Hand-over note, alignment stage enquiry

The customer builds machines that line up glass panels and masks under cameras, lit from below. They need a motor-driven XY and rotation stage with an opening through its middle, 150 a year.

**Work.** A 300 mm square table carries 25 kg, centred. Their frame bolts on with eight M4 screws, at the corners of a 225 x 150 mm rectangle and of the same turned by 90 degrees. Travel is ±5 mm in X and Y with ±1 degree still available, and ±3 degrees near the centre. Speed is 20 mm/s. It must push 100 N through the table's centre in either direction. The cameras measure the error, so small steps matter more than absolute accuracy: 3 µm or finer. A 120 x 120 mm light path stays clear in every position. The work face must be parallel to the mounting face within 0.05 mm.

**Fit.** Room is 500 x 500 mm, plus cable exits, and 90 mm high. Two people lift it in: 20 kg at most. It sits on four M10 threads on a 400 mm square, on a face flat within 0.02 mm. They stock 42 mm frame five-phase steppers (31 mm bolt square, 22 mm pilot, 5 mm shaft) and have 24 V drivers in the cabinet. Each motor's cable ends in one 12-way round plug.

**Use.** One alignment every 15 s, two shifts, in a clean, dry room. Setters want to move it by hand with the power off. A wrong command must not damage it. They give a warranty, so a motor must change in 30 minutes without lifting the table.

**Cost.** Works cost should be about €3,500.

**Our side.** We are a precision milling and grinding shop. Our mill takes plates up to 500 mm, and there is no money for moulds or casting patterns at this volume.

The designer's answer:

**Three freedoms around a hole**

The opening rules the layout. The obvious stage is an X slide, a Y slide on it and a rotary table on top. Its ring bearing must surround the light path. A 120 mm window is 170 mm across the corners, and the 5 mm shifts bring the bore to about 184 mm. Such a ring is expensive, and the upper motors would ride on the lower slides, flexing their cables about a million times a year. Against a €3,500 works cost and a warranty, I drop it.

Instead the table rests on four corner modules, 220 mm apart. Each is a lower slide, a slide across it and a small pivot. Three lower slides are driven, two along X and one along Y; the fourth follows. Three drives settle three freedoms. A fourth would only fight them and cost another screw and motor. All motors stay on the base, so no cable flexes.

The drives could hide under the table, but one is 191 mm long from end support to knob, and only 170 mm lies between two modules. They go outside, 175 mm from the centre, where a fitter reaches them. The price is a 65 mm lever between screw and slide, which the guides must carry.

**Travel**

A pivot sits 110 mm from the centre in X and in Y. For 5 mm plus 1 degree a screw moves 5 + 110 sin 1° = 6.9 mm; for 3 degrees alone, 5.9 mm. I set the working stroke to ±7.5 mm, the limit switches to ±8.1 and urethane stop pads to ±9. A limit stop from 20 mm/s is set to 0.04 s, quicker than the normal ramp of 0.1 s, and uses 20 x 0.04 / 2 = 0.4 mm of the 0.9 mm before the pads.

The cross slides on the two X modules move by Y - (X1 - X2). Inside the screws' own limits that can reach 8.1 + 16.2 = 24.3 mm, but their pins stop them at 14. They need their own limit: a proximity switch on a stand looks up into a pocket in the table and opens at ±12.

**Guides and pivots**

All eight slides use the same bought crossed roller guides, 50 mm long with 3 mm rollers. A cage moves half as far as its slide. Eight rollers make a 40 mm cage, and 20 + 4.5 = 24.5 mm stays inside the rail's 25 mm half-length. The free slides go to 14 mm, where eight rollers would reach 27, so they get seven: 17.5 + 7 = 24.5 mm.

Each pivot is a 20 x 36 x 8 mm crossed roller ring rated 3.1 kN. Its share of payload and table is 28 x 9.81 / 4 = 69 N.

**Screw, motor and what the guides stand**

A full step is 0.72 degrees, 500 to a turn. A 2 mm lead gives 4 µm, too coarse; a 1 mm lead gives 2 µm, and 20 mm/s is then 1200 rpm. A plain nut would wear and gain play at this duty, so I buy a preloaded 8 x 1 ball screw. An angular contact pair holds it at the motor end, and a floating bearing at the other.

- **Y:** one screw carries the whole 100 N, plus 28 kg x 0.2 m/s² = 6 N to reach 20 mm/s in 0.1 s. It is rated 100 N, with a 150 N peak.
- **X1 and X2:** they share a push along X, 50 N each. A push along Y, 110 mm off the Y module's pivot, loads them with 100 x 110 / 220 = 50 N each way.
- **Rotation:** the two X screws make 100 N x 0.22 m = 22 N m.

At 90% efficiency 100 N takes 100 x 0.001 / (2π x 0.9) = 0.018 N m. With drag and the ramp I estimate 0.04. The motor holds 0.24 N m at 0.75 A, which would push 1.4 kN on that 65 mm lever, far too much for the guides. So the drivers are set to 0.2 A: 0.24 x 0.2 / 0.75 = 0.064 N m. Less an estimated 0.013 N m of drag, that stalls near 290 N. I estimate 570 N on the worst roller then, of the 609 it bears, too close for an estimate to settle.

The nut arm is C45 steel, 16 mm thick and 14 mm high at its neck. Over the 32 mm from its flange to the screw, 100 N bends it about 1 µm (100 x 32³ / (3 x 206,000 x 4,779)). Aluminium would give 3 µm, more than a step. X1's arm is offset by 21 mm.

**Plates and blocks**

Both plates are 15 mm 6061, milled from stock; the 450 mm base fits our 500 mm mill, and no piece needs a mould or casting pattern. A steel base of this size would weigh 21 kg alone; in aluminium it is about 7.2 kg. Each table strip beside the opening is 75 mm wide and spans 220 mm. A quarter of the payload at its middle bends it about 0.01 mm.

The slide blocks are C45, milled and then ground on the rail seats, because the carriages hold preload in walls about 4 mm thick. Hubs, washers and spacers are turned. Outer ring clamps, shims, the sensor flags and the switch stand are laser cut, the last two also bent. Motor brackets are milled aluminium, since they carry little. Most located blocks take one dowel in a round hole and the other in a short slot, so pitch errors don't matter. Grinding four module stacks to one height would be slow; a shim of nominally 1 mm on each hub is ground to its own corner.

**Wiring**

Each drive has a board with three slot sensors, two limits and home, tripped by a flag on the nut arm. Motor and board leads meet in a small box with one 12-way socket facing outward. The cross limit's lead runs through two clips to X1's sensor plug.

**Building and servicing it**

Pins are pressed into bare blocks first, so no pressing force crosses a roller. Modules are built and preloaded on the bench, then bolted to the base from below. The nut arm, bearing support, screw and coupling follow. The motor and its bracket slide in along two dowels, which lead the shaft into the coupling. The end support goes on last and finds its place on the screw. Then come sensors and wiring, the shims, and the table, screwed down from above.

To change a motor, the fitter pulls its plug, loosens the coupling through a notch in the bracket and takes out four M3 screws. The lower two need a short L-key. Bracket and table stay put.

**Check against the brief**

- Travel: met, 6.9 and 5.9 mm of a 7.5 mm stroke. Full shift and full rotation together are not available.
- Speed and 100 N push: sized for; torque at 1200 rpm to be tested.
- Step: 2 µm at the screw; whether the table follows single steps is to be tested. There is no encoder, so a lost step shows only to the cameras.
- Payload of 25 kg: met at the pivots, 69 N each against 3.1 kN; the guides' preload life is to be tested.
- Light path: met. Both openings are 150 mm square with 20 mm corner radii, and at the worst pose the limit switches allow, about 6 mm in X and 10 mm in Y with 1 degree, the 120 mm window's corner lies about 19 mm from the centre of that radius.
- Parallel within 0.05 mm: to be tested after shimming.
- Room: met, 450 x 450 x 80 mm of 500 x 500 x 90; the sockets end inside the base outline.
- Mass: met, 16 to 17 kg of 20 by estimate.
- Mounting (M10 on 400 mm), table pattern (M4 on 225 x 150 mm both ways), motor face (31 mm square, 22 mm pilot) and 24 V: met. The 12-way sockets are HR10; the buyer must be asked whether the plugs match.
- Duty: to be tested; first the life of guides and screws must be worked out. There are no covers, so the stage depends on the clean room.
- Hand movement: met by a knob on each motor. A straight move along X takes both X knobs, turned alike. Nothing limits the force of a hand, which can overload the guides. The knobs need a slipping clutch, which isn't in the model yet.
- Wrong command: limits halt all axes and pads stop the driven slides; to be tested. The guides' margin at a stall is thin and depends on the 0.2 A setting. Before release the roller load must be worked out in full, and the buyer asked to set the drivers to the current it allows.
- Motor change in 30 minutes: to be tested. It's still to be asked whether the stocked motors have a rear shaft for the knob.
- Works cost: not costed; that needs quotes for the bought parts before release. Small repeated guides, three motors without encoders and plates cut from stock serve it.

design.py (build123d, millimetres) builds the pieces and their assembly, and ends with product, the parts list, where each made piece names the folder of its shop programs. Its other words: bodies: what moves as one, the first standing still; joins: how the copies of a body hold; joints: a tree, each at 0 in the pose drawn; stops: copies that meet at the end of a range; loops: pins that close a linkage; couples: gears, screws, belts and cables; cables: drawn only; order: each copy with the way it comes from, and how far; show: about six seconds of the product at work; planet: wheels on a carrier; carries: the load of its use; yearly: how many are made in a year; spec: the ratings, loads, sizes and flows of such a product; drives: what moves each axis; tools: tool points with their payload; unit: two parts of one bought reducer or screw. Part 1 of 2:

FILE: design.py
"""XY-theta alignment stage, size 300, with a through opening and three side drives."""

import math

from build123d import *


# Metric screws: pitch, clearance hole, counterbore, and head of a countersunk screw (ISO 10642)
PITCH = {2.5: 0.45, 3: 0.5, 4: 0.7, 5: 0.8}
CLEAR = {2.5: 2.9, 3: 3.4, 4: 4.5, 5: 5.5, 10: 11}
COUNTERBORE = {2.5: 5, 3: 6, 4: 8, 5: 10, 10: 17.5}
COUNTERSINK = {3: 6.72, 4: 8.96}
RUN_OUT = 2  # pitches of tap drill under a blind thread
REAM_STOCK = 0.2  # on the diameter
REAM_RUN_OUT = 0.6
DOWEL_LEAD = 0.3
DOWEL_PRESS = 0.02  # the hole that holds a dowel is reamed so much under; its mate is H7
SLOT_PLAY = 0.02  # the first dowel of a pair stands in a slot that points at the second
SLOT_RUN = 0.5
SEAT_LEAD = 0.5

# Plates
BASE_SIDE = 450
BASE_THICK = 15
TOP_SIDE = 300
TOP_THICK = 15
PLATE_GAP = 50
HEIGHT = BASE_THICK + PLATE_GAP + TOP_THICK
PLATE_CORNER = 10
PLATE_EDGE = 0.5
APERTURE = 150
APERTURE_RADIUS = 20
HOST_PITCH = 400  # four M10 socket screws
HOST_SINK = 10.5
FOOT_SINK = 8.5  # counterbores under the base
BRACKET_SINK = 6
BASE_THREAD = 9  # M4
BASE_SMALL_THREAD = 7  # M2.5
PIVOT_PITCH = 220
WORK_PATTERN = (225, 150)  # M4, and the same turned by 90 degrees
WORK_THREAD = 9
HUB_SINK = 4.5
HUB_RECESS = 5

# Crossed roller guide, size 3 x 50, 609 N a roller at rest: two V rails and a cage of rollers
RAIL_LENGTH = 50
RAIL_WIDTH = 8.3
RAIL_HEIGHT = 8
RAIL_EDGE = 0.3  # clears the corner of a ground seat
GUIDE_WIDTH = 18
RAIL_HOLE_X = (-12.5, 12.5)
RAIL_HOLE_BACK = 3.5
RAIL_HOLE = 3.3
RAIL_SINK_D = 6
RAIL_SINK = 3.1
STOPPER_D = 6
STOPPER_HEIGHT = 2
ROLLER_D = 3
ROLLER_LENGTH = 2.8
ROLLER_PITCH = 5
DRIVEN_ROLLERS = 8  # a long cage for the moment of the screw
FREE_ROLLERS = 7  # a short cage for a long stroke
CAGE_SECTION = (0.5, 7)
CAGE_PLAY = 0.03

# Corner module: x along the lower slide, y toward the drive, z from the face of the base
MODULE_SIDE = 50
MODULE_CORNER = 0.5
LOWER_SEAT = 6.5
UPPER_SEAT = 21
UPPER_TOP = 36
RIB_WIDTH = 6
RIB_HEIGHT = 7.5
RELIEF = 0.5  # between a rail and the member that passes it
PRELOAD_GAP = 0.3  # behind the adjusting rail
GUIDE_Y = RIB_WIDTH / 2 + GUIDE_WIDTH / 2
CHANNEL_Y = RIB_WIDTH / 2 + GUIDE_WIDTH
INNER_RAIL_Y = RIB_WIDTH / 2 + RAIL_HOLE_BACK
OUTER_RAIL_Y = CHANNEL_Y - RAIL_HOLE_BACK
INNER_RAIL_HOLES = [(x, side * INNER_RAIL_Y) for side in (1, -1) for x in RAIL_HOLE_X]  # M3
OUTER_RAIL_HOLES = [(x, side * OUTER_RAIL_Y) for side in (1, -1) for x in RAIL_HOLE_X]  # M4
BED_THICK = UPPER_SEAT - LOWER_SEAT - RAIL_HEIGHT  # under the upper rails
RAIL_SCREW_SEAT = RAIL_HEIGHT + 2  # over the rail seat
PRELOAD_X = (-18, -6, 6, 18)  # M3 set screws
FOOT_SCREWS = [(x, y) for x in (-17, 17) for y in (-19, 19)]  # M5
FOOT_DOWELS = [(0, -19), (0, 19)]
DOWEL_D = 4
DOWEL_LENGTH = 10
SMALL_DOWEL_D = 3
SMALL_DOWEL_LENGTH = 8
DOWEL_ROOM = 0.5  # under a dowel in a blind hole
FREE_TRAVEL = 14  # to the stop pin
DRIVEN_TRAVEL = 9  # to the stop pads
LIMIT_TRAVEL = 8.1  # 0.6 past the working stroke of 7.5; stopping from 20 mm/s takes 0.4
STOP_NOTCH = 2 * FREE_TRAVEL + DOWEL_D  # in the top of the rib
STOP_FLOOR = 4  # over the rail seat: the rib backs the inner rails all along
ARM_SCREW_X = (-21.5, 5, 21.5)  # M3; each arm uses two of them
ARM_SCREW_Z = 17.5
ARM_THREAD = 5
ARM_DOWEL_X = (-15, 15)
ARM_DOWEL_Z = LOWER_SEAT + RAIL_HEIGHT / 2
ARM_DOWEL_GRIP = 3.5  # in the wall of the carriage, short of the rail
ARM_DOWEL_DEPTH = SMALL_DOWEL_LENGTH - ARM_DOWEL_GRIP + DOWEL_ROOM

# Pivot: crossed roller ring 20 x 36 x 8
RING_BORE = 20
RING_OD = 36
RING_WIDTH = 8
RING_PITCH = 27.7
RING_ROLLER = 3
RING_Z = 38
RING_TOP = RING_Z + RING_WIDTH
RING_PROUD = 0.3  # the clamp bears on the ring even if it is 0.1 under
HOUSING_TOP = RING_TOP - RING_PROUD
OUTER_SHOULDER_D = 31
INNER_SHOULDER_D = 25
HOUSING_SCREWS = [(x, y) for x in (-21, 21) for y in (-21, 21)]  # M3
HOUSING_SINK = 3.2
HOUSING_THREAD = 4.4
HOUSING_DOWELS = [(0, -21.5), (0, 21.5)]
HOUSING_SLOT_DEPTH = SMALL_DOWEL_LENGTH / 2 + DOWEL_ROOM
CLAMP_SCREWS = [(x, y) for x in (-16, 16) for y in (-16, 16)]  # M3
CLAMP_THICK = 3
CLAMP_CORNER = 2
SHIM_THICK = 1  # nominal: each is ground to suit its module
SHIM_D = 23
HUB_TOP = PLATE_GAP + HUB_RECESS - SHIM_THICK
HUB_FLANGE_D = INNER_SHOULDER_D - 0.04
HUB_LEAD = 1  # on the hub and in its recess
HUB_SPIGOT = 5.7
HUB_THREAD = 6.5
HUB_CENTRE_THREAD = 7.5
HUB_CIRCLE = 16  # six M3
HUB_SCREWS = [(HUB_CIRCLE / 2 * math.cos(math.radians(a)), HUB_CIRCLE / 2 * math.sin(math.radians(a))) for a in range(0, 360, 60)]
HUB_DOWEL = (2, 6)  # two of them clock the hub and its shim to the table
HUB_DOWEL_CIRCLE = 18
HUB_DOWELS = [(0, side * HUB_DOWEL_CIRCLE / 2) for side in (-1, 1)]
HUB_DOWEL_GRIP = 3
HUB_DOWEL_HOLE = 2.2  # in shim and table; the recess does the centring
HUB_DOWEL_REACH = HUB_DOWEL[1] - HUB_DOWEL_GRIP - SHIM_THICK + 1  # depth of that hole in the table
WASHER_THICK = 1.5
WASHER_BOSS = (RING_BORE - 0.1, 2)

# Drive: x along the screw from the middle of the nut arm toward the motor, z from the face of the base
DRIVE_Y = 175
ARM_OFFSET = 21  # of the opposite-hand drive X1
AXIS_Z = 21.5
AXIS_Y = DRIVE_Y - PIVOT_PITCH / 2  # from the middle of a module
BLOCK_HEIGHT = 32
BLOCK_CORNER = 1
ARM_THICK = 16
ARM_END = AXIS_Y + 20
ARM_STEP = MODULE_SIDE / 2 + STOPPER_HEIGHT + FREE_TRAVEL + 1  # the upper carriage passes over the neck
ARM_NECK_TOP = UPPER_SEAT - RELIEF
ARM_FLANGE = 8
ARM_FILLET = 3.5
SUPPORT_PITCH = 30  # two M4
SUPPORT_SINK = 4.5
END_X = (-41, -28)
END_WIDTH = 42
FIXED_X = (23, 41)
FIXED_WIDTH = 44
END_SCREWS = [(sum(END_X) / 2, side * SUPPORT_PITCH / 2) for side in (-1, 1)]
FIXED_SCREWS = [(sum(FIXED_X) / 2, side * SUPPORT_PITCH / 2) for side in (-1, 1)]
FIXED_DOWELS = [(sum(FIXED_X) / 2, side * 7.5) for side in (-1, 1)]
BEARING_BORE = 6  # 706 and 606
BEARING_OD = 17
BEARING_WIDTH = 6
BEARING_SHOULDER_D = 14
END_WALL = 2  # behind the seat
END_FLOAT = 1  # between that wall and the bearing, whose outer ring is free to slide
END_HOLE = 9
CAP_SIZE = (28, 21)
CAP_THICK = 4.5
CAP_GAP = 0.5  # the spigot clamps the pair even if both bearings are 0.12 under
CAP_X = FIXED_X[0] - CAP_GAP
CAP_SPIGOT = (BEARING_OD - 0.04, 2)
CAP_SCREWS = [(y, z) for y in (-9.5, 9.5) for z in (-6.5, 6.5)]  # M2.5
CAP_SINK = 2.7
CAP_THREAD = 4.5
SPACER_D = 9
SPACER_BORE = BEARING_BORE + 0.02
SPACER_LENGTH = 5
PAIR_X = CAP_X + CAP_SPIGOT[1]
PAIR_END = PAIR_X + 2 * BEARING_WIDTH
FLOATING_X = END_X[1] - END_WALL - END_FLOAT - BEARING_WIDTH
BRACKET_X = (60, 85)
BRACKET_WIDTH = 42
BRACKET_HEIGHT = AXIS_Z + BRACKET_WIDTH / 2
BRACKET_SCREWS = [(x, y) for x in (65, 80) for y in (-9, 9)]  # M4
BRACKET_DOWELS = [(68, 0), (80, 0)]
KEYWAY = (DOWEL_D + SLOT_PLAY, DOWEL_LENGTH / 2 + DOWEL_ROOM)  # wide and deep: the bracket slides home on its dowels
BRACKET_THREAD = 8.2
MOTOR_SINK = 12.5  # room for a key beside the fixed support: the motor comes off with the bracket in place
NOTCH_SIZE = (11, 5)  # for the key of the coupling

# Ground ball screw 8 x 1 with size 6 support ends
SCREW_D = 8
SCREW_LEAD = 1
SCREW_X = (FLOATING_X + BEARING_WIDTH, PAIR_X - SPACER_LENGTH)
JOURNAL_LENGTH = 30
LOCK_THREAD = (0.75, 9)
DRIVE_END = (4.5, 8)
FLOATING_LENGTH = 9
CLIP_GROOVE = (5.7, 0.8)  # DIN 471
CLIP_THICK = 0.7
NUT_D = 14
NUT_SEAT_D = NUT_D + 0.5  # the nut finds the line of the screw before it is tightened
NUT_LENGTH = 16
NUT_FLANGE = (27, 18, 4)
NUT_CIRCLE = 21
NUT_SCREWS = [(NUT_CIRCLE / 2 * math.cos(math.radians(a)), NUT_CIRCLE / 2 * math.sin(math.radians(a))) for a in (30, 150, 210, 330)]
NUT_THREAD = 5
LOCKNUT_SIZE = (12, 14.5, 5)  # across flats, across corners, thick
LOCKNUT_X = PAIR_END + SPACER_LENGTH

# Stop pads (outside, bore, length). They lie round the screw on steel, so a stall at the end of a screw doesn't load the guides.
# The motor's full 1.4 kN squeezes them 0.7 at most, and the stop pin of a driven slide never lands
CAP_PAD = (18, BEARING_SHOULDER_D, CAP_X - CAP_THICK - ARM_THICK / 2 - DRIVEN_TRAVEL)
END_PAD = (14, END_HOLE, 2)
END_BOSS = -END_X[1] - ARM_THICK / 2 - NUT_FLANGE[2] - DRIVEN_TRAVEL - END_PAD[2]  # under the pad, between the heads of the nut's screws

# Double disc coupling 20 x 22 with clamp hubs
COUPLING_X = 50
COUPLING_D = 20
COUPLING_LENGTH = 22
COUPLING_HUB = 7.5
COUPLING_SPACER = 3
COUPLING_SCREW_Y = 6.5
COUPLING_SCREW_SEAT = 2
COUPLING_SLIT = 0.8
COUPLING_SCREW_X = (COUPLING_HUB / 2, COUPLING_LENGTH - COUPLING_HUB / 2)

# Five-phase stepper, 42 mm frame (NEMA 17 face), double shaft
MOTOR_SIDE = 42
MOTOR_LENGTH = 47
MOTOR_FRONT = 12
MOTOR_REAR = 13
MOTOR_CAP_CORNER = 3
MOTOR_STACK_CORNER = 7
MOTOR_PITCH = 31
MOTOR_SCREWS = [(y * MOTOR_PITCH / 2, z * MOTOR_PITCH / 2) for y in (-1, 1) for z in (-1, 1)]
MOTOR_THREAD = 4.5
MOTOR_PILOT = (22, 2)
SHAFT_D = 5
SHAFT_FLAT = 4.5
SHAFT_FRONT = 20
SHAFT_REAR = 15
ROTOR_D = 22
OUTLET_SIZE = (9, 5, 12)
OUTLET_Y = (MOTOR_SIDE + OUTLET_SIZE[1]) / 2
OUTLET_Z = MOTOR_LENGTH - MOTOR_REAR
LEAD_D = 3
KNOB_D = 20
KNOB_LENGTH = 15
KNOB_X = BRACKET_X[1] + MOTOR_LENGTH + 3
KNOB_EDGE = 1
KNOB_BORE = SHAFT_D + 0.02
KNOB_SCREW_Z = 5

# Sensors, outboard of the nut arm
SENSOR_Y = 34
SENSOR_PITCH = 22
SENSOR_X = (-SENSOR_PITCH, 0, SENSOR_PITCH)
SENSOR_SIZE = (6, 13, 10)
SENSOR_SLOT = (5, 7.5)
SENSOR_PINS = [(x, y) for x in (-1.27, 1.27) for y in (-5, 5)]
SENSOR_PIN_HOLE = 0.8
BOARD_X = (-28, 42)
BOARD_WIDTH = 18
BOARD_THICK = 1.6
BOARD_CORNER = 1
BOARD_SCREWS = [(-11, 0), (38, 0)]  # M2.5
BOARD_HOLE = 2.7
HEADER_X = 30.5  # JST PH, five ways
HEADER_PINS = [(0, 2 * k) for k in range(-2, 3)]
HEADER_PIN_HOLE = 0.75
HEADER_SIZE = (4.5, 11.9, 6)
HEADER_OFFSET = 0.55  # of the body from its pins
PLUG_SIZE = (3.5, 10.9, 6.5)
PLUG_GRIP = 0.04  # its friction lock
HEADER_FLOOR = 1.5
MOUNT_HEIGHT = 5  # insulates the underside of the board
MOUNT_POCKET = (6, 14.5, 3)  # room for the leads under each sensor and the header
MOUNT_POCKET_RADIUS = 2
BOARD_TOP = MOUNT_HEIGHT + BOARD_THICK
FLAG_THICK = 1.5
FLAG_RADIUS = 1.5
FLAG_LENGTH = 2 * (SENSOR_PITCH - LIMIT_TRAVEL)
FLAG_WINDOW = 10  # its inner edge marks home
FLAG_Z = (11, 18.5, 30.5)  # edge of the blade, underside of the web, top of the tab
FLAG_NECK = 5
FLAG_SCREW_X = (-4, 4)  # M2.5
FLAG_SCREW_Z = 27
FLAG_SLOT = 0.6  # only to centre the two limits between the pads; the offset of home is kept in the controller
FLAG_THREAD = 4.7

# Cross limit. The cross slides of X1 and X2 move by Y - (X1 - X2), more than any screw does. A proximity switch on the line
# of their pivots looks up into a pocket in the table, and opens when either long edge of the pocket comes over it
CROSS_LIMIT = 12  # 3 degrees with Y at home take 11.6; stopping from full speed on all three screws takes 1.2
CROSS_SPOT = (-PIVOT_PITCH / 2, -55)
CROSS_POCKET = (40, 2 * CROSS_LIMIT, 5)
CROSS_POCKET_RADIUS = 5.5
SWITCH_SIZE = (8, 1, 30)  # thread, pitch, length
SWITCH_GAP = 1  # under the table
SWITCH_Z = PLATE_GAP - SWITCH_GAP - SWITCH_SIZE[2]
SWITCH_HOLE = 8.2
SWITCH_NUT = (13, 4)  # across flats, thick
STAND_WIDTH = 20
STAND_THICK = 1.5
STAND_RADIUS = 1.5
STAND_Y = (-9, 11, 26)  # edge of the shelf, inside of the upright, edge of the foot
STAND_SHELF = 37  # its underside
STAND_SCREWS = [(-5, 20), (5, 20)]  # M2.5
STAND_SLOT = 2  # to centre the two trips
P_CLIP_X = -80  # the lead runs past the module of X1 and under its coupling
P_CLIP_Y = (-72, -146)
P_CLIP_BAND = (10, 1.2)  # wide and thick
P_CLIP_BEND = 1
P_CLIP_HOLE = 4.4
P_CLIP_SCREW = 9.5  # from the lead
P_CLIP_END = 14.5
P_CLIP_TOP = 2 * P_CLIP_BAND[1] + 0.2  # of its upper leg

# Connector box beside the motor bracket, with a 12-way round socket (HR10 size 10); its +y is outboard
BOX_X = 78
BOX_Y = 30.5
BOX_SIZE = (24, 18, 20.5)
BOX_POCKET = (8, 14)
BOX_POCKET_RADIUS = 2.6
BOX_FLOOR = 2
BOX_SCREWS = [(0, -4), (0, 4)]  # M2.5
LID_THICK = 1.5
LID_SCREWS = [(-7, 0), (7, 0)]  # M2.5
LID_THREAD = 4.2
LEAD_Y = -5
LEAD_GROOVE = (5, 4.4)  # wide and deep
LEAD_Z = BOX_SIZE[2] - LEAD_GROOVE[1] / 2
BUSH_SIZE = ((BOX_SIZE[0] - BOX_POCKET[0]) / 2, 5, 5)  # squeezed by the lid
SOCKET_Z = 13  # it faces outboard, where fingers get round the sleeve of the host's plug
SOCKET_THREAD = (11, 0.75, 5)
SOCKET_FLATS = 10  # they clock it in the slot
SOCKET_FLANGE = (14, 2)
SOCKET_NOSE = (9.8, 5)
SOCKET_BACK = (7.5, 2)
SOCKET_CUPS = 2.5
SOCKET_NUT = (13, 2)  # across flats, thick
SOCKET_SLOT = SOCKET_FLATS + 0.2  # open to the top: the socket drops in with its leads soldered on
FLANGE_GROOVE = (17.5, 3, BOX_SIZE[2] - SOCKET_Z + SOCKET_FLANGE[0] / 2 + 0.2)  # behind the outboard wall
FLANGE_GROOVE_Y = (BOX_POCKET[1] - FLANGE_GROOVE[1]) / 2

LOW = (Align.CENTER, Align.CENTER, Align.MIN)
HIGH = (Align.CENTER, Align.CENTER, Align.MAX)
FLIP = Rot(180, 0, 0)
ALONG_X = Location(Plane.YZ)
AGAINST_X = Location(Plane(origin=(0, 0, 0), x_dir=(0, -1, 0), z_dir=(-1, 0, 0)))
ALONG_Y = Rot(-90, 0, 0)
AGAINST_Y = Rot(90, 0, 0)
CROSSWISE = Rot(0, 0, 90)
MOTOR_PLUG = Pos(OUTLET_Y, 0, OUTLET_Z + HEADER_SIZE[2] - HEADER_FLOOR) * FLIP
SENSOR_PLUG = Pos(HEADER_X + HEADER_OFFSET, 0, BOARD_TOP + HEADER_FLOOR)
SOCKET_PLACE = Pos(0, BOX_POCKET[1] / 2, SOCKET_Z) * ALONG_Y

# The modules of X1, X2, Y and the follower, and the drives of the first three with the side that is outboard
AXES = ("X1", "X2", "Y", "follower")
CORNER = PIVOT_PITCH / 2
MODULES = [Pos(x * CORNER, y * CORNER, BASE_THICK) * Rot(0, 0, turn) for x, y, turn in ((-1, -1, 180), (-1, 1, 0), (1, 1, -90), (1, -1, 90))]
DRIVES = [MODULES[0] * Pos(ARM_OFFSET, AXIS_Y) * Rot(0, 0, 180), MODULES[1] * Pos(0, AXIS_Y), MODULES[2] * Pos(0, AXIS_Y)]
OUTBOARD = (-1, 1, 1)
ARM_FRAMES = [MODULES[0] * Pos(ARM_OFFSET, 0), MODULES[1], MODULES[2]]
SENSOR_FRAMES = [drive * Pos(0, side * SENSOR_Y) for drive, side in zip(DRIVES, OUTBOARD)]
BOX_FRAMES = [drive * Pos(BOX_X, side * BOX_Y) * Rot(0, 0, 90 - 90 * side) for drive, side in zip(DRIVES, OUTBOARD)]
STAND_FRAME = Pos(*CROSS_SPOT, BASE_THICK) * CROSSWISE
CLIP_FRAMES = [Pos(P_CLIP_X, y, BASE_THICK) * Rot(0, 0, turn) for y, turn in zip(P_CLIP_Y, (180, 0))]  # the first has its foot away from the opening
MOTORS = [drive * Pos(BRACKET_X[1], 0, AXIS_Z) * ALONG_X * Rot(0, 0, 90 - 90 * side) for drive, side in zip(DRIVES, OUTBOARD)]
LOWER_SLIDE = Pos(0, 0, LOWER_SEAT)
UPPER_SLIDE = Pos(0, 0, UPPER_SEAT) * CROSSWISE
SLIDES = [module * slide for module in MODULES for slide in (LOWER_SLIDE, UPPER_SLIDE)]
GUIDES = [slide * Rot(0, 0, turn) * Pos(0, GUIDE_Y) for slide in SLIDES for turn in (0, 180)]
DRIVEN_GUIDES = [4 * k + side for k in range(len(DRIVES)) for side in (0, 1)]
FREE_GUIDES = [g for g in range(len(GUIDES)) if g not in DRIVEN_GUIDES]


def roller_places(count):
    return [Pos((k - (count - 1) / 2) * ROLLER_PITCH, 0, RAIL_HEIGHT / 2) * Rot(45 * (-1) ** k, 0, 0) for k in range(count)]


# Each roller as the number of its guide and its frame
ROLLERS = [(g, guide * place) for g, guide in enumerate(GUIDES) for place in roller_places(DRIVEN_ROLLERS if g in DRIVEN_GUIDES else FREE_ROLLERS)]


def spots(frames, points):
    """The plan positions of a hole pattern in each of the frames."""
    return [tuple(round(v, 3) for v in (frame * Pos(*point)).position)[:2] for frame in frames for point in points]


def at(points, z, turn=Location()):
    return [Pos(x, y, z) * turn for x, y in points]


HOST_HOLES = [(x * HOST_PITCH / 2, y * HOST_PITCH / 2) for x in (-1, 1) for y in (-1, 1)]
BASE_FOOT_SCREWS = spots(MODULES, FOOT_SCREWS)
BASE_BRACKET_SCREWS = spots(DRIVES, BRACKET_SCREWS)
BASE_DOWELS = spots(MODULES, FOOT_DOWELS) + spots(DRIVES, FIXED_DOWELS + BRACKET_DOWELS)
BASE_SUPPORT_SCREWS = spots(DRIVES, END_SCREWS + FIXED_SCREWS) + spots(CLIP_FRAMES, [(P_CLIP_SCREW, 0)])
BASE_SMALL_SCREWS = spots(SENSOR_FRAMES, BOARD_SCREWS) + spots(BOX_FRAMES, BOX_SCREWS) + spots([STAND_FRAME], STAND_SCREWS)
PIVOTS = spots(MODULES, [(0, 0)])
TOP_HUB_SCREWS = spots(MODULES, HUB_SCREWS)
TOP_HUB_DOWELS = spots(MODULES, HUB_DOWELS)
WORK_HOLES = [(x * a / 2, y * b / 2) for a, b in (WORK_PATTERN, WORK_PATTERN[::-1]) for x in (-1, 1) for y in (-1, 1)]


# Holes: each runs from the current locations along their -z
def tap_drill(size):
    return round(size - PITCH[size], 2)


def tap_drill_depth(size, thread):
    return round(thread + RUN_OUT * PITCH[size] + 0.2, 1)


def stepped_hole(*steps, lead=0, point=False):
    """Steps of (diameter, depth), with a 45 degree lead-in and the point of a 118 degree drill."""
    outline, top = [(0, 0)], 0
    for diameter, depth in steps:
        mouth = [(diameter / 2 + lead, 0), (diameter / 2, -lead)] if lead and not top else [(diameter / 2, -top)]
        outline += [*mouth, (diameter / 2, -depth)]
        top = depth
    outline.append((0, -top - point * diameter / 2 / math.tan(math.radians(59))))
    add(Solid.revolve(Face(Wire.make_polygon([(r, 0, z) for r, z in outline])), 360, Axis.Z), mode=Mode.SUBTRACT)


def through_hole(diameter, depth, lead=0):
    stepped_hole((diameter, depth), lead=lead)


def tapped_hole(size, thread):
    stepped_hole((size, thread), (tap_drill(size), tap_drill_depth(size, thread)), point=True)


def dowel_hole(diameter, depth):
    stepped_hole((diameter, depth), (diameter - REAM_STOCK, depth + REAM_RUN_OUT), lead=DOWEL_LEAD, point=True)


def dowel_slot(diameter, depth, rotation=90):
    with BuildPart(mode=Mode.PRIVATE) as slot:
        with BuildSketch():
            SlotCenterToCenter(SLOT_RUN, diameter + SLOT_PLAY, rotation=rotation)
        extrude(amount=-depth)
        with BuildSketch():
            SlotCenterToCenter(SLOT_RUN, diameter + SLOT_PLAY + 2 * DOWEL_LEAD, rotation=rotation)
        extrude(amount=-DOWEL_LEAD, taper=45)
    add(slot.part, mode=Mode.SUBTRACT)


def counterbored_hole(size, sink, depth):
    stepped_hole((COUNTERBORE[size], sink), (CLEAR[size], depth))


def countersunk_hole(size, depth):
    stepped_hole((CLEAR[size], depth), lead=(COUNTERSINK[size] - CLEAR[size]) / 2)


def clipped_square(length, width, corner):
    with BuildSketch() as outline:
        Rectangle(length, width)
        chamfer(outline.vertices(), corner)
    return outline.sketch


def block(length, width, corner, bottom, top, x=0):
    """Adds an upright block with clipped corners."""
    extrude(Pos(x, 0, bottom) * clipped_square(length, width, corner), amount=top - bottom)


def turned(outline):
    """Adds the revolve about z of an outline of (radius, z)."""
    add(Solid.revolve(Face(Wire.make_polygon([(r, 0, z) for r, z in outline])), 360, Axis.Z))


def plate(side, thick):
    with BuildPart() as blank:
        block(side, side, PLATE_CORNER, 0, thick)
        with BuildSketch():
            RectangleRounded(APERTURE, APERTURE, APERTURE_RADIUS)
        extrude(amount=thick, mode=Mode.SUBTRACT)
        levels = blank.edges().group_by(Axis.Z)
        chamfer(levels[0] + levels[-1], PLATE_EDGE)
    return blank.part


def make_base_plate():
    with BuildPart() as base:
        add(plate(BASE_SIDE, BASE_THICK))
        with Locations(*at(HOST_HOLES, BASE_THICK)):
            counterbored_hole(10, HOST_SINK, BASE_THICK)
        with Locations(*at(BASE_FOOT_SCREWS, 0, FLIP)):
            counterbored_hole(5, FOOT_SINK, BASE_THICK)
        with Locations(*at(BASE_BRACKET_SCREWS, 0, FLIP)):
            counterbored_hole(4, BRACKET_SINK, BASE_THICK)
        with Locations(*at(BASE_DOWELS, BASE_THICK), *at(BASE_DOWELS, 0, FLIP)):
            through_hole(DOWEL_D - DOWEL_PRESS, BASE_THICK / 2, DOWEL_LEAD)
        with Locations(*at(BASE_SUPPORT_SCREWS, BASE_THICK)):
            tapped_hole(4, BASE_THREAD)
        with Locations(*at(BASE_SMALL_SCREWS, BASE_THICK)):
            tapped_hole(2.5, BASE_SMALL_THREAD)
    return base.part


def make_top_plate():
    with BuildPart() as top:
        add(plate(TOP_SIDE, TOP_THICK))
        with Locations(*at(PIVOTS, 0, FLIP)):
            through_hole(INNER_SHOULDER_D, HUB_RECESS, HUB_LEAD)
        with Locations(*at(TOP_HUB_DOWELS, HUB_RECESS, FLIP)):
            stepped_hole((HUB_DOWEL_HOLE, HUB_DOWEL_REACH), lead=DOWEL_LEAD, point=True)
        with BuildSketch():
            with Locations(CROSS_SPOT):
                RectangleRounded(*CROSS_POCKET[:2], CROSS_POCKET_RADIUS)
        extrude(amount=CROSS_POCKET[2], mode=Mode.SUBTRACT)
        with Locations(*at(TOP_HUB_SCREWS, TOP_THICK)):
            counterbored_hole(3, HUB_SINK, TOP_THICK - HUB_RECESS)
        with Locations(*at(WORK_HOLES, TOP_THICK)):
            tapped_hole(4, WORK_THREAD)
    return top.part


def rail_bed(slide):
    """Cuts the rib, the seats of the inner rails and the notch of the stop pin into the top of a block."""
    for side in (1, -1):
        with Locations(slide * Pos(0, side * (RIB_WIDTH + MODULE_SIDE) / 2)):
            Box(MODULE_SIDE, MODULE_SIDE, RIB_HEIGHT, align=LOW, mode=Mode.SUBTRACT)
        with Locations(slide * Pos(0, side * (GUIDE_Y + MODULE_SIDE / 2))):
            Box(MODULE_SIDE, MODULE_SIDE, RELIEF, align=HIGH, mode=Mode.SUBTRACT)
    with Locations(slide * Pos(0, 0, STOP_FLOOR)):
        Box(STOP_NOTCH, RIB_WIDTH, RIB_HEIGHT, align=LOW, mode=Mode.SUBTRACT)
    with Locations(*[slide * place for place in at(INNER_RAIL_HOLES, 0)]):
        through_hole(3, BED_THICK)


def rail_channel(slide, height):
    """Cuts the channel for the outer rails into the underside of a block, with its screw, preload and stop pin holes."""
    with Locations(slide * Pos(0, -PRELOAD_GAP / 2)):
        Box(MODULE_SIDE, 2 * CHANNEL_Y + PRELOAD_GAP, RAIL_HEIGHT, align=LOW, mode=Mode.SUBTRACT)
    with Locations(slide):
        Box(MODULE_SIDE, 2 * GUIDE_Y, RAIL_HEIGHT + RELIEF, align=LOW, mode=Mode.SUBTRACT)
    with Locations(*[slide * place for place in at(OUTER_RAIL_HOLES, height)]):
        counterbored_hole(4, height - RAIL_SCREW_SEAT, height - RAIL_HEIGHT)
    with Locations(*[slide * Pos(x, -MODULE_SIDE / 2, RAIL_HEIGHT / 2) * AGAINST_Y for x in PRELOAD_X]):
        through_hole(3, MODULE_SIDE / 2 - CHANNEL_Y)
    with Locations(slide * Pos(0, 0, RAIL_HEIGHT + RELIEF) * FLIP):
        through_hole(DOWEL_D - DOWEL_PRESS, height, DOWEL_LEAD)


def make_module_foot():
    with BuildPart() as foot:
        block(MODULE_SIDE, MODULE_SIDE, MODULE_CORNER, 0, LOWER_SEAT + RIB_HEIGHT)
        rail_bed(LOWER_SLIDE)
        with Locations(*at(FOOT_SCREWS, 0, FLIP)):
            through_hole(5, LOWER_SEAT)
        slot, hole = at(FOOT_DOWELS, 0, FLIP)
        with Locations(slot):
            dowel_slot(DOWEL_D, LOWER_SEAT)
        with Locations(hole):
            through_hole(DOWEL_D, LOWER_SEAT, DOWEL_LEAD)
    return foot.part


def make_middle_carriage():
    top = UPPER_SEAT + RIB_HEIGHT
    with BuildPart() as carriage:
        block(MODULE_SIDE, MODULE_SIDE, MODULE_CORNER, LOWER_SEAT, top)
        rail_channel(LOWER_SLIDE, top - LOWER_SEAT)
        rail_bed(UPPER_SLIDE)
        with Locations(*[Pos(x, MODULE_SIDE / 2, ARM_SCREW_Z) * ALONG_Y for x in ARM_SCREW_X]):
            tapped_hole(3, ARM_THREAD)
        with Locations(*[Pos(x, MODULE_SIDE / 2, ARM_DOWEL_Z) * ALONG_Y for x in ARM_DOWEL_X]):
            through_hole(SMALL_DOWEL_D - DOWEL_PRESS, MODULE_SIDE / 2 - CHANNEL_Y, DOWEL_LEAD)
    return carriage.part


def make_upper_carriage():
    with BuildPart() as carriage:
        block(MODULE_SIDE, MODULE_SIDE, MODULE_CORNER, UPPER_SEAT, UPPER_TOP)
        rail_channel(UPPER_SLIDE, UPPER_TOP - UPPER_SEAT)
        with Locations(*at(HOUSING_SCREWS, UPPER_TOP)):
            tapped_hole(3, HOUSING_THREAD)
        with Locations(*at(HOUSING_DOWELS, UPPER_TOP)):
            through_hole(SMALL_DOWEL_D - DOWEL_PRESS, UPPER_TOP - UPPER_SEAT, DOWEL_LEAD)
    return carriage.part


def make_pivot_housing():
    height = HOUSING_TOP - UPPER_TOP
    with BuildPart() as housing:
        block(MODULE_SIDE, MODULE_SIDE, MODULE_CORNER, UPPER_TOP, HOUSING_TOP)
        with Locations((0, 0, HOUSING_TOP)):
            stepped_hole((RING_OD, HOUSING_TOP - RING_Z), (OUTER_SHOULDER_D, height), lead=SEAT_LEAD)
        with Locations(*at(HOUSING_SCREWS, HOUSING_TOP)):
            counterbored_hole(3, HOUSING_SINK, height)
        with Locations(*at(CLAMP_SCREWS, HOUSING_TOP)):
            through_hole(3, height)
        slot, hole = at(HOUSING_DOWELS, UPPER_TOP, FLIP)
        with Locations(slot):
            dowel_slot(SMALL_DOWEL_D, HOUSING_SLOT_DEPTH)
        with Locations(hole):
            through_hole(SMALL_DOWEL_D, height, DOWEL_LEAD)
    return housing.part


def make_outer_ring_clamp():
    with BuildPart() as clamp:
        with BuildSketch():
            RectangleRounded(MODULE_SIDE, MODULE_SIDE, CLAMP_CORNER)
            Circle(OUTER_SHOULDER_D / 2, mode=Mode.SUBTRACT)
        extrude(amount=CLAMP_THICK)
        with Locations(*at(CLAMP_SCREWS, CLAMP_THICK)):
            countersunk_hole(3, CLAMP_THICK)
    return clamp.part


def make_pivot_hub():
    """Its shoulder lies on z = 0."""
    spigot, flange, top = RING_BORE / 2, HUB_FLANGE_D / 2, HUB_TOP - RING_TOP
    with BuildPart() as hub:
        turned([(0, -HUB_SPIGOT), (spigot - SEAT_LEAD, -HUB_SPIGOT), (spigot, SEAT_LEAD - HUB_SPIGOT), (spigot, 0), (flange, 0), (flange, top - HUB_LEAD), (flange - HUB_LEAD, top), (0, top)])
        with Locations(Pos(0, 0, -HUB_SPIGOT) * FLIP):
            tapped_hole(4, HUB_CENTRE_THREAD)
        with Locations(*at(HUB_SCREWS, top)):
            tapped_hole(3, HUB_THREAD)
        with Locations(*at(HUB_DOWELS, top)):
            dowel_hole(HUB_DOWEL[0] - DOWEL_PRESS, HUB_DOWEL_GRIP + DOWEL_ROOM)
    return hub.part


def make_inner_ring_clamp():
    """The face that bears on the ring lies on z = 0."""
    boss_d, boss = WASHER_BOSS
    with BuildPart() as washer:
        Cylinder(INNER_SHOULDER_D / 2, WASHER_THICK, align=HIGH)
        Cylinder(boss_d / 2, boss, align=LOW)
        chamfer(washer.edges().group_by(Axis.Z)[-1], DOWEL_LEAD)
        with Locations(Pos(0, 0, -WASHER_THICK) * FLIP):
            countersunk_hole(4, WASHER_THICK + boss)
    return washer.part


def make_height_shim():
    with BuildPart() as shim:
        with BuildSketch():
            Circle(SHIM_D / 2)
            with Locations(*HUB_SCREWS):
                Circle(CLEAR[3] / 2, mode=Mode.SUBTRACT)
            with Locations(*HUB_DOWELS):
                Circle(HUB_DOWEL_HOLE / 2, mode=Mode.SUBTRACT)
        extrude(amount=SHIM_THICK)
    return shim.part


def arm_outline(offset):
    """The plan of a nut arm, as corners (x, y, radius): a flange on the module and a stem that reaches the screw."""
    face, back, half, side = MODULE_SIDE / 2, MODULE_SIDE / 2 + ARM_FLANGE, ARM_THICK / 2, MODULE_SIDE / 2
    heel = [(offset + half, face, BLOCK_CORNER)] if offset else [(side, face, BLOCK_CORNER), (side, back, BLOCK_CORNER), (half, back, ARM_FILLET)]
    stem = [(offset + half, ARM_END, BLOCK_CORNER), (offset - half, ARM_END, BLOCK_CORNER), (offset - half, back, ARM_FILLET)]
    return [(-side, face, BLOCK_CORNER), *heel, *stem, (-side, back, BLOCK_CORNER)]


def arm_screws(offset):
    return ARM_SCREW_X[:2] if offset else ARM_SCREW_X[::2]


def nut_face(offset):
    """Where the flange of the ball nut seats: on the side away from the motor."""
    return Pos(offset + ARM_THICK / 2, AXIS_Y, AXIS_Z) * ALONG_X if offset else Pos(-ARM_THICK / 2, AXIS_Y, AXIS_Z) * AGAINST_X


def nut_arm(offset):
    corners = arm_outline(offset)
    with BuildPart() as arm:
        with BuildSketch(Plane.XY.offset(LOWER_SEAT)) as plan:
            Polygon(*[corner[:2] for corner in corners], align=None)
            for x, y, radius in corners:
                fillet(plan.vertices().sort_by_distance((x, y, 0))[0], radius)
        extrude(amount=BLOCK_HEIGHT - LOWER_SEAT)
        with Locations((0, 0, ARM_NECK_TOP)):
            Box(2 * MODULE_SIDE, 2 * ARM_STEP, BLOCK_HEIGHT, align=LOW, mode=Mode.SUBTRACT)
        with Locations(nut_face(offset)):
            through_hole(NUT_SEAT_D, ARM_THICK, DOWEL_LEAD)
        with Locations(*[nut_face(offset) * place for place in at(NUT_SCREWS, 0)]):
            tapped_hole(3, NUT_THREAD)
        with Locations(*[Pos(x, MODULE_SIDE / 2, ARM_SCREW_Z) * AGAINST_Y for x in arm_screws(offset)]):
            through_hole(CLEAR[3], ARM_FLANGE + ARM_FILLET)
        slot, hole = [Pos(x, MODULE_SIDE / 2, ARM_DOWEL_Z) * AGAINST_Y for x in ARM_DOWEL_X]
        with Locations(slot):
            dowel_slot(SMALL_DOWEL_D, ARM_DOWEL_DEPTH, rotation=0)
        with Locations(hole):
            dowel_hole(SMALL_DOWEL_D, ARM_DOWEL_DEPTH)
        with Locations(*[Pos(offset + x, ARM_END, FLAG_SCREW_Z) * ALONG_Y for x in FLAG_SCREW_X]):
            tapped_hole(2.5, FLAG_THREAD)
    return arm.part


def make_nut_arm():
    return nut_arm(0)


def make_offset_nut_arm():
    return nut_arm(ARM_OFFSET)


def make_fixed_support():
    length, face = FIXED_X[1] - FIXED_X[0], Pos(FIXED_X[0], 0, AXIS_Z) * AGAINST_X
    with BuildPart() as support:
        block(length, FIXED_WIDTH, BLOCK_CORNER, 0, BLOCK_HEIGHT, sum(FIXED_X) / 2)
        with Locations(face):
            stepped_hole((BEARING_OD, PAIR_END - FIXED_X[0]), (BEARING_SHOULDER_D, length), lead=SEAT_LEAD)
        with Locations(*[face * place for place in at(CAP_SCREWS, 0)]):
            tapped_hole(2.5, CAP_THREAD)
        with Locations(*at(FIXED_SCREWS, BLOCK_HEIGHT)):
            counterbored_hole(4, SUPPORT_SINK, BLOCK_HEIGHT)
        slot, hole = at(FIXED_DOWELS, 0, FLIP)
        with Locations(slot):
            dowel_slot(DOWEL_D, DOWEL_LENGTH / 2 + DOWEL_ROOM)
        with Locations(hole):
            dowel_hole(DOWEL_D, DOWEL_LENGTH / 2 + DOWEL_ROOM)
    return support.part


def make_end_support():
    length = END_X[1] - END_X[0]
    with BuildPart() as support:
        block(length, END_WIDTH, BLOCK_CORNER, 0, BLOCK_HEIGHT, sum(END_X) / 2)
        with Locations(Pos(END_X[1], 0, AXIS_Z) * ALONG_X):
            Cylinder(END_PAD[0] / 2, END_BOSS, align=LOW)
        with Locations(Pos(END_X[0], 0, AXIS_Z) * AGAINST_X):
            stepped_hole((BEARING_OD, length - END_WALL), (END_HOLE, length + END_BOSS), lead=SEAT_LEAD)
        with Locations(*at(END_SCREWS, BLOCK_HEIGHT)):
            counterbored_hole(4, SUPPORT_SINK, BLOCK_HEIGHT)
    return support.part


def make_bearing_cap():
    """The face toward the support lies on z = 0, with the spigot below it."""
    spigot_d, spigot = CAP_SPIGOT
    with BuildPart() as cap:
        block(*CAP_SIZE, BLOCK_CORNER, 0, CAP_THICK)
        Cylinder(spigot_d / 2, spigot, align=HIGH)
        chamfer(cap.edges().group_by(Axis.Z)[0], DOWEL_LEAD)
        with Locations((0, 0, CAP_THICK)):
            through_hole(BEARING_SHOULDER_D, CAP_THICK + spigot)
        with Locations(*at(CAP_SCREWS, CAP_THICK)):
            counterbored_hole(2.5, CAP_SINK, CAP_THICK)
    return cap.part


def make_bearing_spacer():
    with BuildPart() as spacer:
        Cylinder(SPACER_D / 2, SPACER_LENGTH, align=LOW)
        with Locations(Pos(0, 0, SPACER_LENGTH), FLIP):
            through_hole(SPACER_BORE, SPACER_LENGTH / 2, DOWEL_LEAD)
    return spacer.part


def make_motor_bracket():
    """The motor face is NEMA 17: a 22 pilot and four M3 on a 31 square."""
    length, face = BRACKET_X[1] - BRACKET_X[0], Pos(BRACKET_X[0], 0, AXIS_Z) * AGAINST_X
    with BuildPart() as bracket:
        with Locations((sum(BRACKET_X) / 2, 0)):
            Box(length, BRACKET_WIDTH, BRACKET_HEIGHT, align=LOW)
        chamfer(bracket.edges().filter_by(Axis.X), BLOCK_CORNER)
        with Locations(Pos(BRACKET_X[1], 0, AXIS_Z) * ALONG_X):
            through_hole(MOTOR_PILOT[0], length, SEAT_LEAD)
        with Locations(*[face * place for place in at(MOTOR_SCREWS, 0)]):
            counterbored_hole(3, MOTOR_SINK, length)
        with BuildSketch(Plane.XY.offset(AXIS_Z)):
            with Locations((BRACKET_X[0], COUPLING_SCREW_Y), (BRACKET_X[0], -COUPLING_SCREW_Y)):
                SlotOverall(2 * NOTCH_SIZE[0], NOTCH_SIZE[1])
        extrude(amount=BRACKET_WIDTH / 2, mode=Mode.SUBTRACT)
        with Locations(*at(BRACKET_SCREWS, 0, FLIP)):
            tapped_hole(4, BRACKET_THREAD)
        with BuildSketch():
            with Locations((BRACKET_X[0], 0)):
                SlotCenterToCenter(2 * (BRACKET_DOWELS[1][0] - BRACKET_X[0]), KEYWAY[0])
                RegularPolygon(KEYWAY[0] / 2 + SEAT_LEAD, 4)  # lead-in
        extrude(amount=KEYWAY[1], mode=Mode.SUBTRACT)
    return bracket.part


def make_knob():
    """Knurled outside; its set screw bears on the flat of the rear shaft."""
    with BuildPart() as knob:
        Cylinder(KNOB_D / 2, KNOB_LENGTH, align=LOW)
        chamfer(knob.edges().filter_by(GeomType.CIRCLE), KNOB_EDGE)
        with Locations(FLIP):
            through_hole(KNOB_BORE, KNOB_LENGTH, DOWEL_LEAD)
        with Locations(Pos(0, KNOB_D / 2, KNOB_SCREW_Z) * ALONG_Y):
            through_hole(3, KNOB_D / 2)
    return knob.part


def make_sensor_mount():
    with BuildPart() as mount:
        with BuildSketch():
            with Locations((sum(BOARD_X) / 2, 0)):
                RectangleRounded(BOARD_X[1] - BOARD_X[0], BOARD_WIDTH, BOARD_CORNER)
            with Locations(*BOARD_SCREWS):
                Circle(CLEAR[2.5] / 2, mode=Mode.SUBTRACT)
        extrude(amount=MOUNT_HEIGHT)
        with BuildSketch(Plane.XY.offset(MOUNT_HEIGHT)):
            with Locations(*[(x, 0) for x in (*SENSOR_X, HEADER_X)]):
                RectangleRounded(*MOUNT_POCKET[:2], MOUNT_POCKET_RADIUS)
        extrude(amount=-MOUNT_POCKET[2], mode=Mode.SUBTRACT)
    return mount.part


def make_sensor_board():
    with BuildPart() as board:
        with BuildSketch():
            with Locations((sum(BOARD_X) / 2, 0)):
                RectangleRounded(BOARD_X[1] - BOARD_X[0], BOARD_WIDTH, BOARD_CORNER)
            with Locations(*BOARD_SCREWS):
                Circle(BOARD_HOLE / 2, mode=Mode.SUBTRACT)
            with Locations(*[(x + dx, dy) for x in SENSOR_X for dx, dy in SENSOR_PINS]):
                Circle(SENSOR_PIN_HOLE / 2, mode=Mode.SUBTRACT)
            with Locations(*[(HEADER_X + dx, dy) for dx, dy in HEADER_PINS]):
                Circle(HEADER_PIN_HOLE / 2, mode=Mode.SUBTRACT)
        extrude(amount=BOARD_THICK)
    return board.part


FLAG_REACH = AXIS_Y + SENSOR_Y - ARM_END + FLAG_THICK / 2  # from the end of the arm to the outside of the blade
FLAG_WINDOW_Y = FLAG_REACH - FLAG_THICK - FLAG_RADIUS - 1.5


def make_sensor_flag():
    """A tab on the end of the nut arm (y = 0), a web, and a blade that runs through the sensors."""
    edge, web, top = FLAG_Z
    t, blade = FLAG_THICK, FLAG_REACH - FLAG_THICK
    with BuildPart() as flag:
        with BuildSketch(Plane.YZ) as section:
            Polygon((0, top), (0, web), (blade, web), (blade, edge), (FLAG_REACH, edge), (FLAG_REACH, web + t), (t, web + t), (t, top), align=None)
            for corner, radius in (((0, web), FLAG_RADIUS + t), ((t, web + t), FLAG_RADIUS), ((blade, web), FLAG_RADIUS), ((FLAG_REACH, web + t), FLAG_RADIUS + t)):
                fillet(section.vertices().sort_by_distance((*corner, 0))[0], radius)
        extrude(amount=FLAG_LENGTH / 2, both=True)
        with BuildSketch():
            with Locations(((ARM_THICK + FLAG_LENGTH) / 2, 0), (-(ARM_THICK + FLAG_LENGTH) / 2, 0)):
                Rectangle(FLAG_LENGTH, 2 * FLAG_NECK)
            with Locations((0, FLAG_WINDOW_Y)):
                Rectangle(FLAG_WINDOW, FLAG_REACH, align=(Align.MIN, Align.MIN))
        extrude(amount=top, mode=Mode.SUBTRACT)
        with BuildSketch(Plane.XZ):
            with Locations(*[(x, FLAG_SCREW_Z) for x in FLAG_SCREW_X]):
                SlotCenterToCenter(FLAG_SLOT, CLEAR[2.5])
        extrude(amount=-t, mode=Mode.SUBTRACT)
    return flag.part


def make_cross_limit_stand():
    """A shelf that holds the switch on x = y = 0, an upright and a slotted foot"""
    edge, upright, toe = STAND_Y
    t, shelf = STAND_THICK, STAND_SHELF
    with BuildPart() as stand:
        with BuildSketch(Plane.YZ) as section:
            Polygon((edge, shelf), (upright, shelf), (upright, 0), (toe, 0), (toe, t), (upright + t, t), (upright + t, shelf + t), (edge, shelf + t), align=None)
            for corner, radius in (((upright, 0), STAND_RADIUS + t), ((upright + t, t), STAND_RADIUS), ((upright, shelf), STAND_RADIUS), ((upright + t, shelf + t), STAND_RADIUS + t)):
                fillet(section.vertices().sort_by_distance((*corner, 0))[0], radius)
        extrude(amount=STAND_WIDTH / 2, both=True)
        with Locations((0, 0, shelf + t)):
            through_hole(SWITCH_HOLE, t)
        with BuildSketch():
            with Locations(*STAND_SCREWS):
                SlotCenterToCenter(STAND_SLOT, CLEAR[2.5])
        extrude(amount=t, mode=Mode.SUBTRACT)
    return stand.part


def make_connector_box():
    length, width, height = BOX_SIZE
    with BuildPart() as box:
        block(length, width, BLOCK_CORNER, 0, height)
        with BuildSketch(Plane.XY.offset(BOX_FLOOR)):
            RectangleRounded(*BOX_POCKET, BOX_POCKET_RADIUS)
        extrude(amount=height, mode=Mode.SUBTRACT)
        with Locations((0, LEAD_Y, height)):  # the lid grips the bushes of the leads in this groove
            Box(length, *LEAD_GROOVE, align=HIGH, mode=Mode.SUBTRACT)
        with BuildSketch(Plane.XY.offset(height)):
            with Locations((0, FLANGE_GROOVE_Y)):
                SlotOverall(*FLANGE_GROOVE[:2])
        extrude(amount=-FLANGE_GROOVE[2], mode=Mode.SUBTRACT)
        with Locations((0, width / 2, SOCKET_Z - SOCKET_THREAD[0] / 2)):
            Box(SOCKET_SLOT, 2 * (width / 2 - FLANGE_GROOVE_Y), height, align=LOW, mode=Mode.SUBTRACT)
        with Locations(*at(BOX_SCREWS, BOX_FLOOR)):
            through_hole(CLEAR[2.5], BOX_FLOOR)
        with Locations(*at(LID_SCREWS, height)):
            tapped_hole(2.5, LID_THREAD)
    return box.part


def make_connector_lid():
    with BuildPart() as lid:
        block(*BOX_SIZE[:2], BLOCK_CORNER, 0, LID_THICK)
        with Locations(*at(LID_SCREWS, LID_THICK)):
            through_hole(CLEAR[2.5], LID_THICK)
    return lid.part

# Bought parts
def guide_rail(side, hole):
    """One V rail with its two end stoppers; the rollers run on y = 0. Its counterbores face up on side -1 and down on side 1."""
    back, middle, vee = side * GUIDE_WIDTH / 2, RAIL_HEIGHT / 2, ROLLER_D / math.sqrt(2)
    with BuildPart() as rail:
        with Locations((0, back - side * RAIL_WIDTH / 2)):
            Box(RAIL_LENGTH, RAIL_WIDTH, RAIL_HEIGHT, align=LOW)
        chamfer(rail.edges().filter_by(Axis.X), RAIL_EDGE)
        with Locations(Pos(0, 0, middle) * Rot(45, 0, 0)):
            Box(RAIL_LENGTH, ROLLER_D, ROLLER_D, mode=Mode.SUBTRACT)
        mouth = Pos(0, 0, RAIL_HEIGHT) if side < 0 else FLIP
        with Locations(*[Pos(x, back - side * RAIL_HOLE_BACK) * mouth for x in RAIL_HOLE_X]):
            stepped_hole((RAIL_SINK_D, RAIL_SINK), (hole, RAIL_HEIGHT))
        stopper = side * (vee + STOPPER_D) / 2
        with Locations(Pos(RAIL_LENGTH / 2, stopper, middle) * ALONG_X, Pos(-RAIL_LENGTH / 2, stopper, middle) * AGAINST_X):
            Cylinder(STOPPER_D / 2, STOPPER_HEIGHT, align=LOW)
    return rail.part


def make_inner_rail():
    return guide_rail(-1, RAIL_HOLE)


def make_outer_rail():
    return guide_rail(1, 4)


def roller_cage(count):
    with BuildPart() as cage:
        with Locations((0, 0, RAIL_HEIGHT / 2)):
            Box(count * ROLLER_PITCH, *CAGE_SECTION)
        with Locations(*roller_places(count)):
            Cylinder(ROLLER_D / 2 + CAGE_PLAY, ROLLER_LENGTH + 2 * CAGE_PLAY, mode=Mode.SUBTRACT)
    return cage.part


def make_roller_cage():
    return roller_cage(FREE_ROLLERS)


def make_driven_roller_cage():
    return roller_cage(DRIVEN_ROLLERS)


def make_roller():
    with BuildPart() as roller:
        Cylinder(ROLLER_D / 2, ROLLER_LENGTH)
    return roller.part


def make_pivot_outer_ring():
    race, vee, middle, outside, edge = RING_PITCH / 2 + 0.25, RING_ROLLER / math.sqrt(2) - 0.24, RING_WIDTH / 2, RING_OD / 2, 0.4
    with BuildPart() as ring:
        turned([(race, 0), (outside - edge, 0), (outside, edge), (outside, RING_WIDTH - edge), (outside - edge, RING_WIDTH), (race, RING_WIDTH), (race, middle + vee), (race + vee, middle), (race, middle - vee)])
    return ring.part


def make_pivot_inner_ring():
    pitch, vee, middle, bore, edge = RING_PITCH / 2, RING_ROLLER / math.sqrt(2), RING_WIDTH / 2, RING_BORE / 2, 0.4
    race = pitch - 0.25
    with BuildPart() as ring:
        turned([(bore, edge), (bore + edge, 0), (race, 0), (race, middle - vee), (pitch, middle - vee), (pitch + vee, middle), (pitch, middle + vee), (race, middle + vee), (race, RING_WIDTH), (bore + edge, RING_WIDTH), (bore, RING_WIDTH - edge)])
    return ring.part


def make_bearing_outer_ring():
    shield, land, outside, edge = SPACER_D / 2 + 0.1, BEARING_SHOULDER_D / 2, BEARING_OD / 2, 0.3
    half = [(shield, edge), (land, edge), (land, 0), (outside - edge, 0), (outside, edge)]
    with BuildPart() as ring:
        turned(half + [(r, BEARING_WIDTH - z) for r, z in reversed(half)])
    return ring.part


def make_bearing_inner_ring():
    with BuildPart() as ring:
        Cylinder(SPACER_D / 2 + 0.05, BEARING_WIDTH, align=LOW)
        Hole(BEARING_BORE / 2)
    return ring.part


def make_ball_screw():
    """z is the x of the drive."""
    journal, thread, seat, groove, edge = BEARING_BORE / 2, SCREW_D / 2, DRIVE_END[0] / 2, CLIP_GROOVE[0] / 2, 0.3
    start, shoulder = SCREW_X[0] - FLOATING_LENGTH, SCREW_X[1] + JOURNAL_LENGTH
    end, clip = shoulder + DRIVE_END[1], FLOATING_X - CLIP_GROOVE[1]
    floating = [(0, start), (journal - edge, start), (journal, start + edge), (journal, clip), (groove, clip), (groove, FLOATING_X), (journal, FLOATING_X), (journal, SCREW_X[0])]
    fixed = [(journal, SCREW_X[1]), (journal, shoulder - edge), (journal - edge, shoulder), (seat, shoulder), (seat, end - edge), (seat - edge, end), (0, end)]
    with BuildPart() as screw:
        turned([*floating, (thread, SCREW_X[0]), (thread, SCREW_X[1]), *fixed])
    return screw.part


def make_ball_nut():
    """The flange seats on z = 0, with the body below it."""
    flange_d, flats, flange = NUT_FLANGE
    with BuildPart() as nut:
        Cylinder(flange_d / 2, flange, align=LOW)
        Box(flange_d, flats, flange, align=LOW, mode=Mode.INTERSECT)
        Cylinder(NUT_D / 2, NUT_LENGTH - flange, align=HIGH)
        chamfer(nut.edges().group_by(Axis.Z)[0], SEAT_LEAD)
        Hole(SCREW_D / 2 + 0.05)
        with Locations(*at(NUT_SCREWS, flange)):
            through_hole(CLEAR[3], flange)
    return nut.part


def make_locknut():
    flats, corners, thick = LOCKNUT_SIZE
    with BuildPart() as nut:
        Cylinder(corners / 2, thick, align=LOW)
        Box(flats, flats, thick, align=LOW, mode=Mode.INTERSECT)
        Hole(BEARING_BORE / 2)
        with Locations(Pos(0, flats / 2, thick / 2) * ALONG_Y):
            through_hole(3, flats / 2)
    return nut.part


def make_circlip():
    inner = CLIP_GROOVE[0] / 2
    with BuildPart() as clip:
        with BuildSketch():
            with Locations((0, 0.25)):
                Circle(inner + 1.05)
            with Locations((0, -inner - 0.8)):
                RectangleRounded(6.3, 2.8, 1)
            Circle(inner, mode=Mode.SUBTRACT)
            Rectangle(1.5, BEARING_OD, align=(Align.CENTER, Align.MAX), mode=Mode.SUBTRACT)
            with Locations((-1.95, -inner - 1), (1.95, -inner - 1)):
                Circle(0.6, mode=Mode.SUBTRACT)
        extrude(amount=CLIP_THICK)
    return clip.part


def make_coupling():
    """Two slit hubs and a spacer, tied by two disc packs; the screw's hub begins on z = 0."""
    radius, middle, disc = COUPLING_D / 2, COUPLING_LENGTH / 2, (COUPLING_LENGTH / 2 - COUPLING_HUB - COUPLING_SPACER / 2) / 2
    with BuildPart() as coupling:
        for end, bore, way in ((0, DRIVE_END[0], 1), (COUPLING_LENGTH, SHAFT_D, -1)):
            centre, pack = end + way * COUPLING_HUB / 2, end + way * (COUPLING_HUB + disc)
            with Locations((0, 0, centre)):
                Cylinder(radius, COUPLING_HUB)
                Cylinder(bore / 2, COUPLING_HUB, mode=Mode.SUBTRACT)
                Box(radius, COUPLING_SLIT, COUPLING_HUB, align=(Align.MIN, Align.CENTER, Align.CENTER), mode=Mode.SUBTRACT)
            with Locations(Pos(COUPLING_SCREW_Y, radius, centre) * ALONG_Y):
                stepped_hole((COUNTERBORE[2.5], radius - COUPLING_SCREW_SEAT), (CLEAR[2.5], radius), (2.5, COUPLING_D))
            with Locations((0, 0, pack)):
                Cylinder(radius - 0.5, 0.4)
                Cylinder(SPACER_D / 2, 0.4, mode=Mode.SUBTRACT)
            with Locations(*at([(0, -7), (0, 7)], pack - way * disc / 2), *at([(-7, 0), (7, 0)], pack + way * disc / 2)):
                Cylinder(2, disc)
        with Locations((0, 0, middle)):
            Cylinder(radius, COUPLING_SPACER)
            Cylinder(SPACER_D / 2, COUPLING_SPACER, mode=Mode.SUBTRACT)
    return coupling.part


def plug_cavity(floor):
    """Cuts the room of a PH plug, with its keyway, from the floor outward."""
    with Locations(floor):
        Box(*PLUG_SIZE, align=LOW, mode=Mode.SUBTRACT)
    with Locations(floor * Pos(HEADER_SIZE[0] / 2, 0)):
        Box(1, 6, PLUG_SIZE[2], align=LOW, mode=Mode.SUBTRACT)


def make_motor_caps():
    """The flange lies on z = 0, the body behind it toward +z; the socket for the lead is on +x, open toward the flange."""
    with BuildPart() as caps:
        block(MOTOR_SIDE, MOTOR_SIDE, MOTOR_CAP_CORNER, 0, MOTOR_FRONT)
        block(MOTOR_SIDE, MOTOR_SIDE, MOTOR_CAP_CORNER, MOTOR_LENGTH - MOTOR_REAR, MOTOR_LENGTH)
        Cylinder(MOTOR_PILOT[0] / 2, MOTOR_PILOT[1], align=HIGH)
        Hole(SHAFT_D / 2 + 0.05)
        with Locations(*at(MOTOR_SCREWS, 0, FLIP)):
            through_hole(3, MOTOR_THREAD)
        with Locations((0, 0, MOTOR_FRONT), Pos(0, 0, MOTOR_LENGTH - MOTOR_REAR) * FLIP):  # room for the ends of the windings
            stepped_hole((MOTOR_SIDE - 6, 5))
        with Locations((OUTLET_Y, 0, OUTLET_Z)):
            Box(OUTLET_SIZE[1], OUTLET_SIZE[2], OUTLET_SIZE[0], align=LOW)
        plug_cavity(MOTOR_PLUG)
        with Locations(*at(MOTOR_SCREWS, MOTOR_LENGTH)):  # heads of the case screws
            Cylinder(2.75, 1.8, align=LOW)
        with Locations(*at(MOTOR_SCREWS, MOTOR_LENGTH + 1.8)):
            Box(3, 0.7, 1, align=HIGH, mode=Mode.SUBTRACT)
            Box(0.7, 3, 1, align=HIGH, mode=Mode.SUBTRACT)
    return caps.part


def make_motor_stator():
    """Ten poles, two to a phase."""
    with BuildPart() as stator:
        with BuildSketch(Plane.XY.offset(MOTOR_FRONT)):
            add(clipped_square(MOTOR_SIDE, MOTOR_SIDE, MOTOR_STACK_CORNER))
            Circle(ROTOR_D / 2 + 0.1, mode=Mode.SUBTRACT)
            with PolarLocations(ROTOR_D / 2 + 4, 10):
                Rectangle(6, 3, mode=Mode.SUBTRACT)
        extrude(amount=MOTOR_LENGTH - MOTOR_FRONT - MOTOR_REAR)
    return stator.part


def make_motor_rotor():
    with BuildPart() as rotor:
        with Locations((0, 0, -SHAFT_FRONT)):
            Cylinder(SHAFT_D / 2, SHAFT_FRONT + MOTOR_LENGTH + SHAFT_REAR, align=LOW)
        chamfer(rotor.edges().filter_by(GeomType.CIRCLE), DOWEL_LEAD)
        with Locations((0, 0, MOTOR_FRONT)):
            Cylinder(ROTOR_D / 2, MOTOR_LENGTH - MOTOR_FRONT - MOTOR_REAR, align=LOW)
        with Locations((0, SHAFT_FLAT, -SHAFT_FRONT), (0, SHAFT_FLAT, MOTOR_LENGTH + 1)):
            Box(SHAFT_D, SHAFT_D, SHAFT_REAR, align=LOW, mode=Mode.SUBTRACT)
    return rotor.part


def make_stop_pad(outside, bore, length):
    with BuildPart() as pad:
        Cylinder(outside / 2, length, align=LOW)
        Hole(bore / 2)
    return pad.part
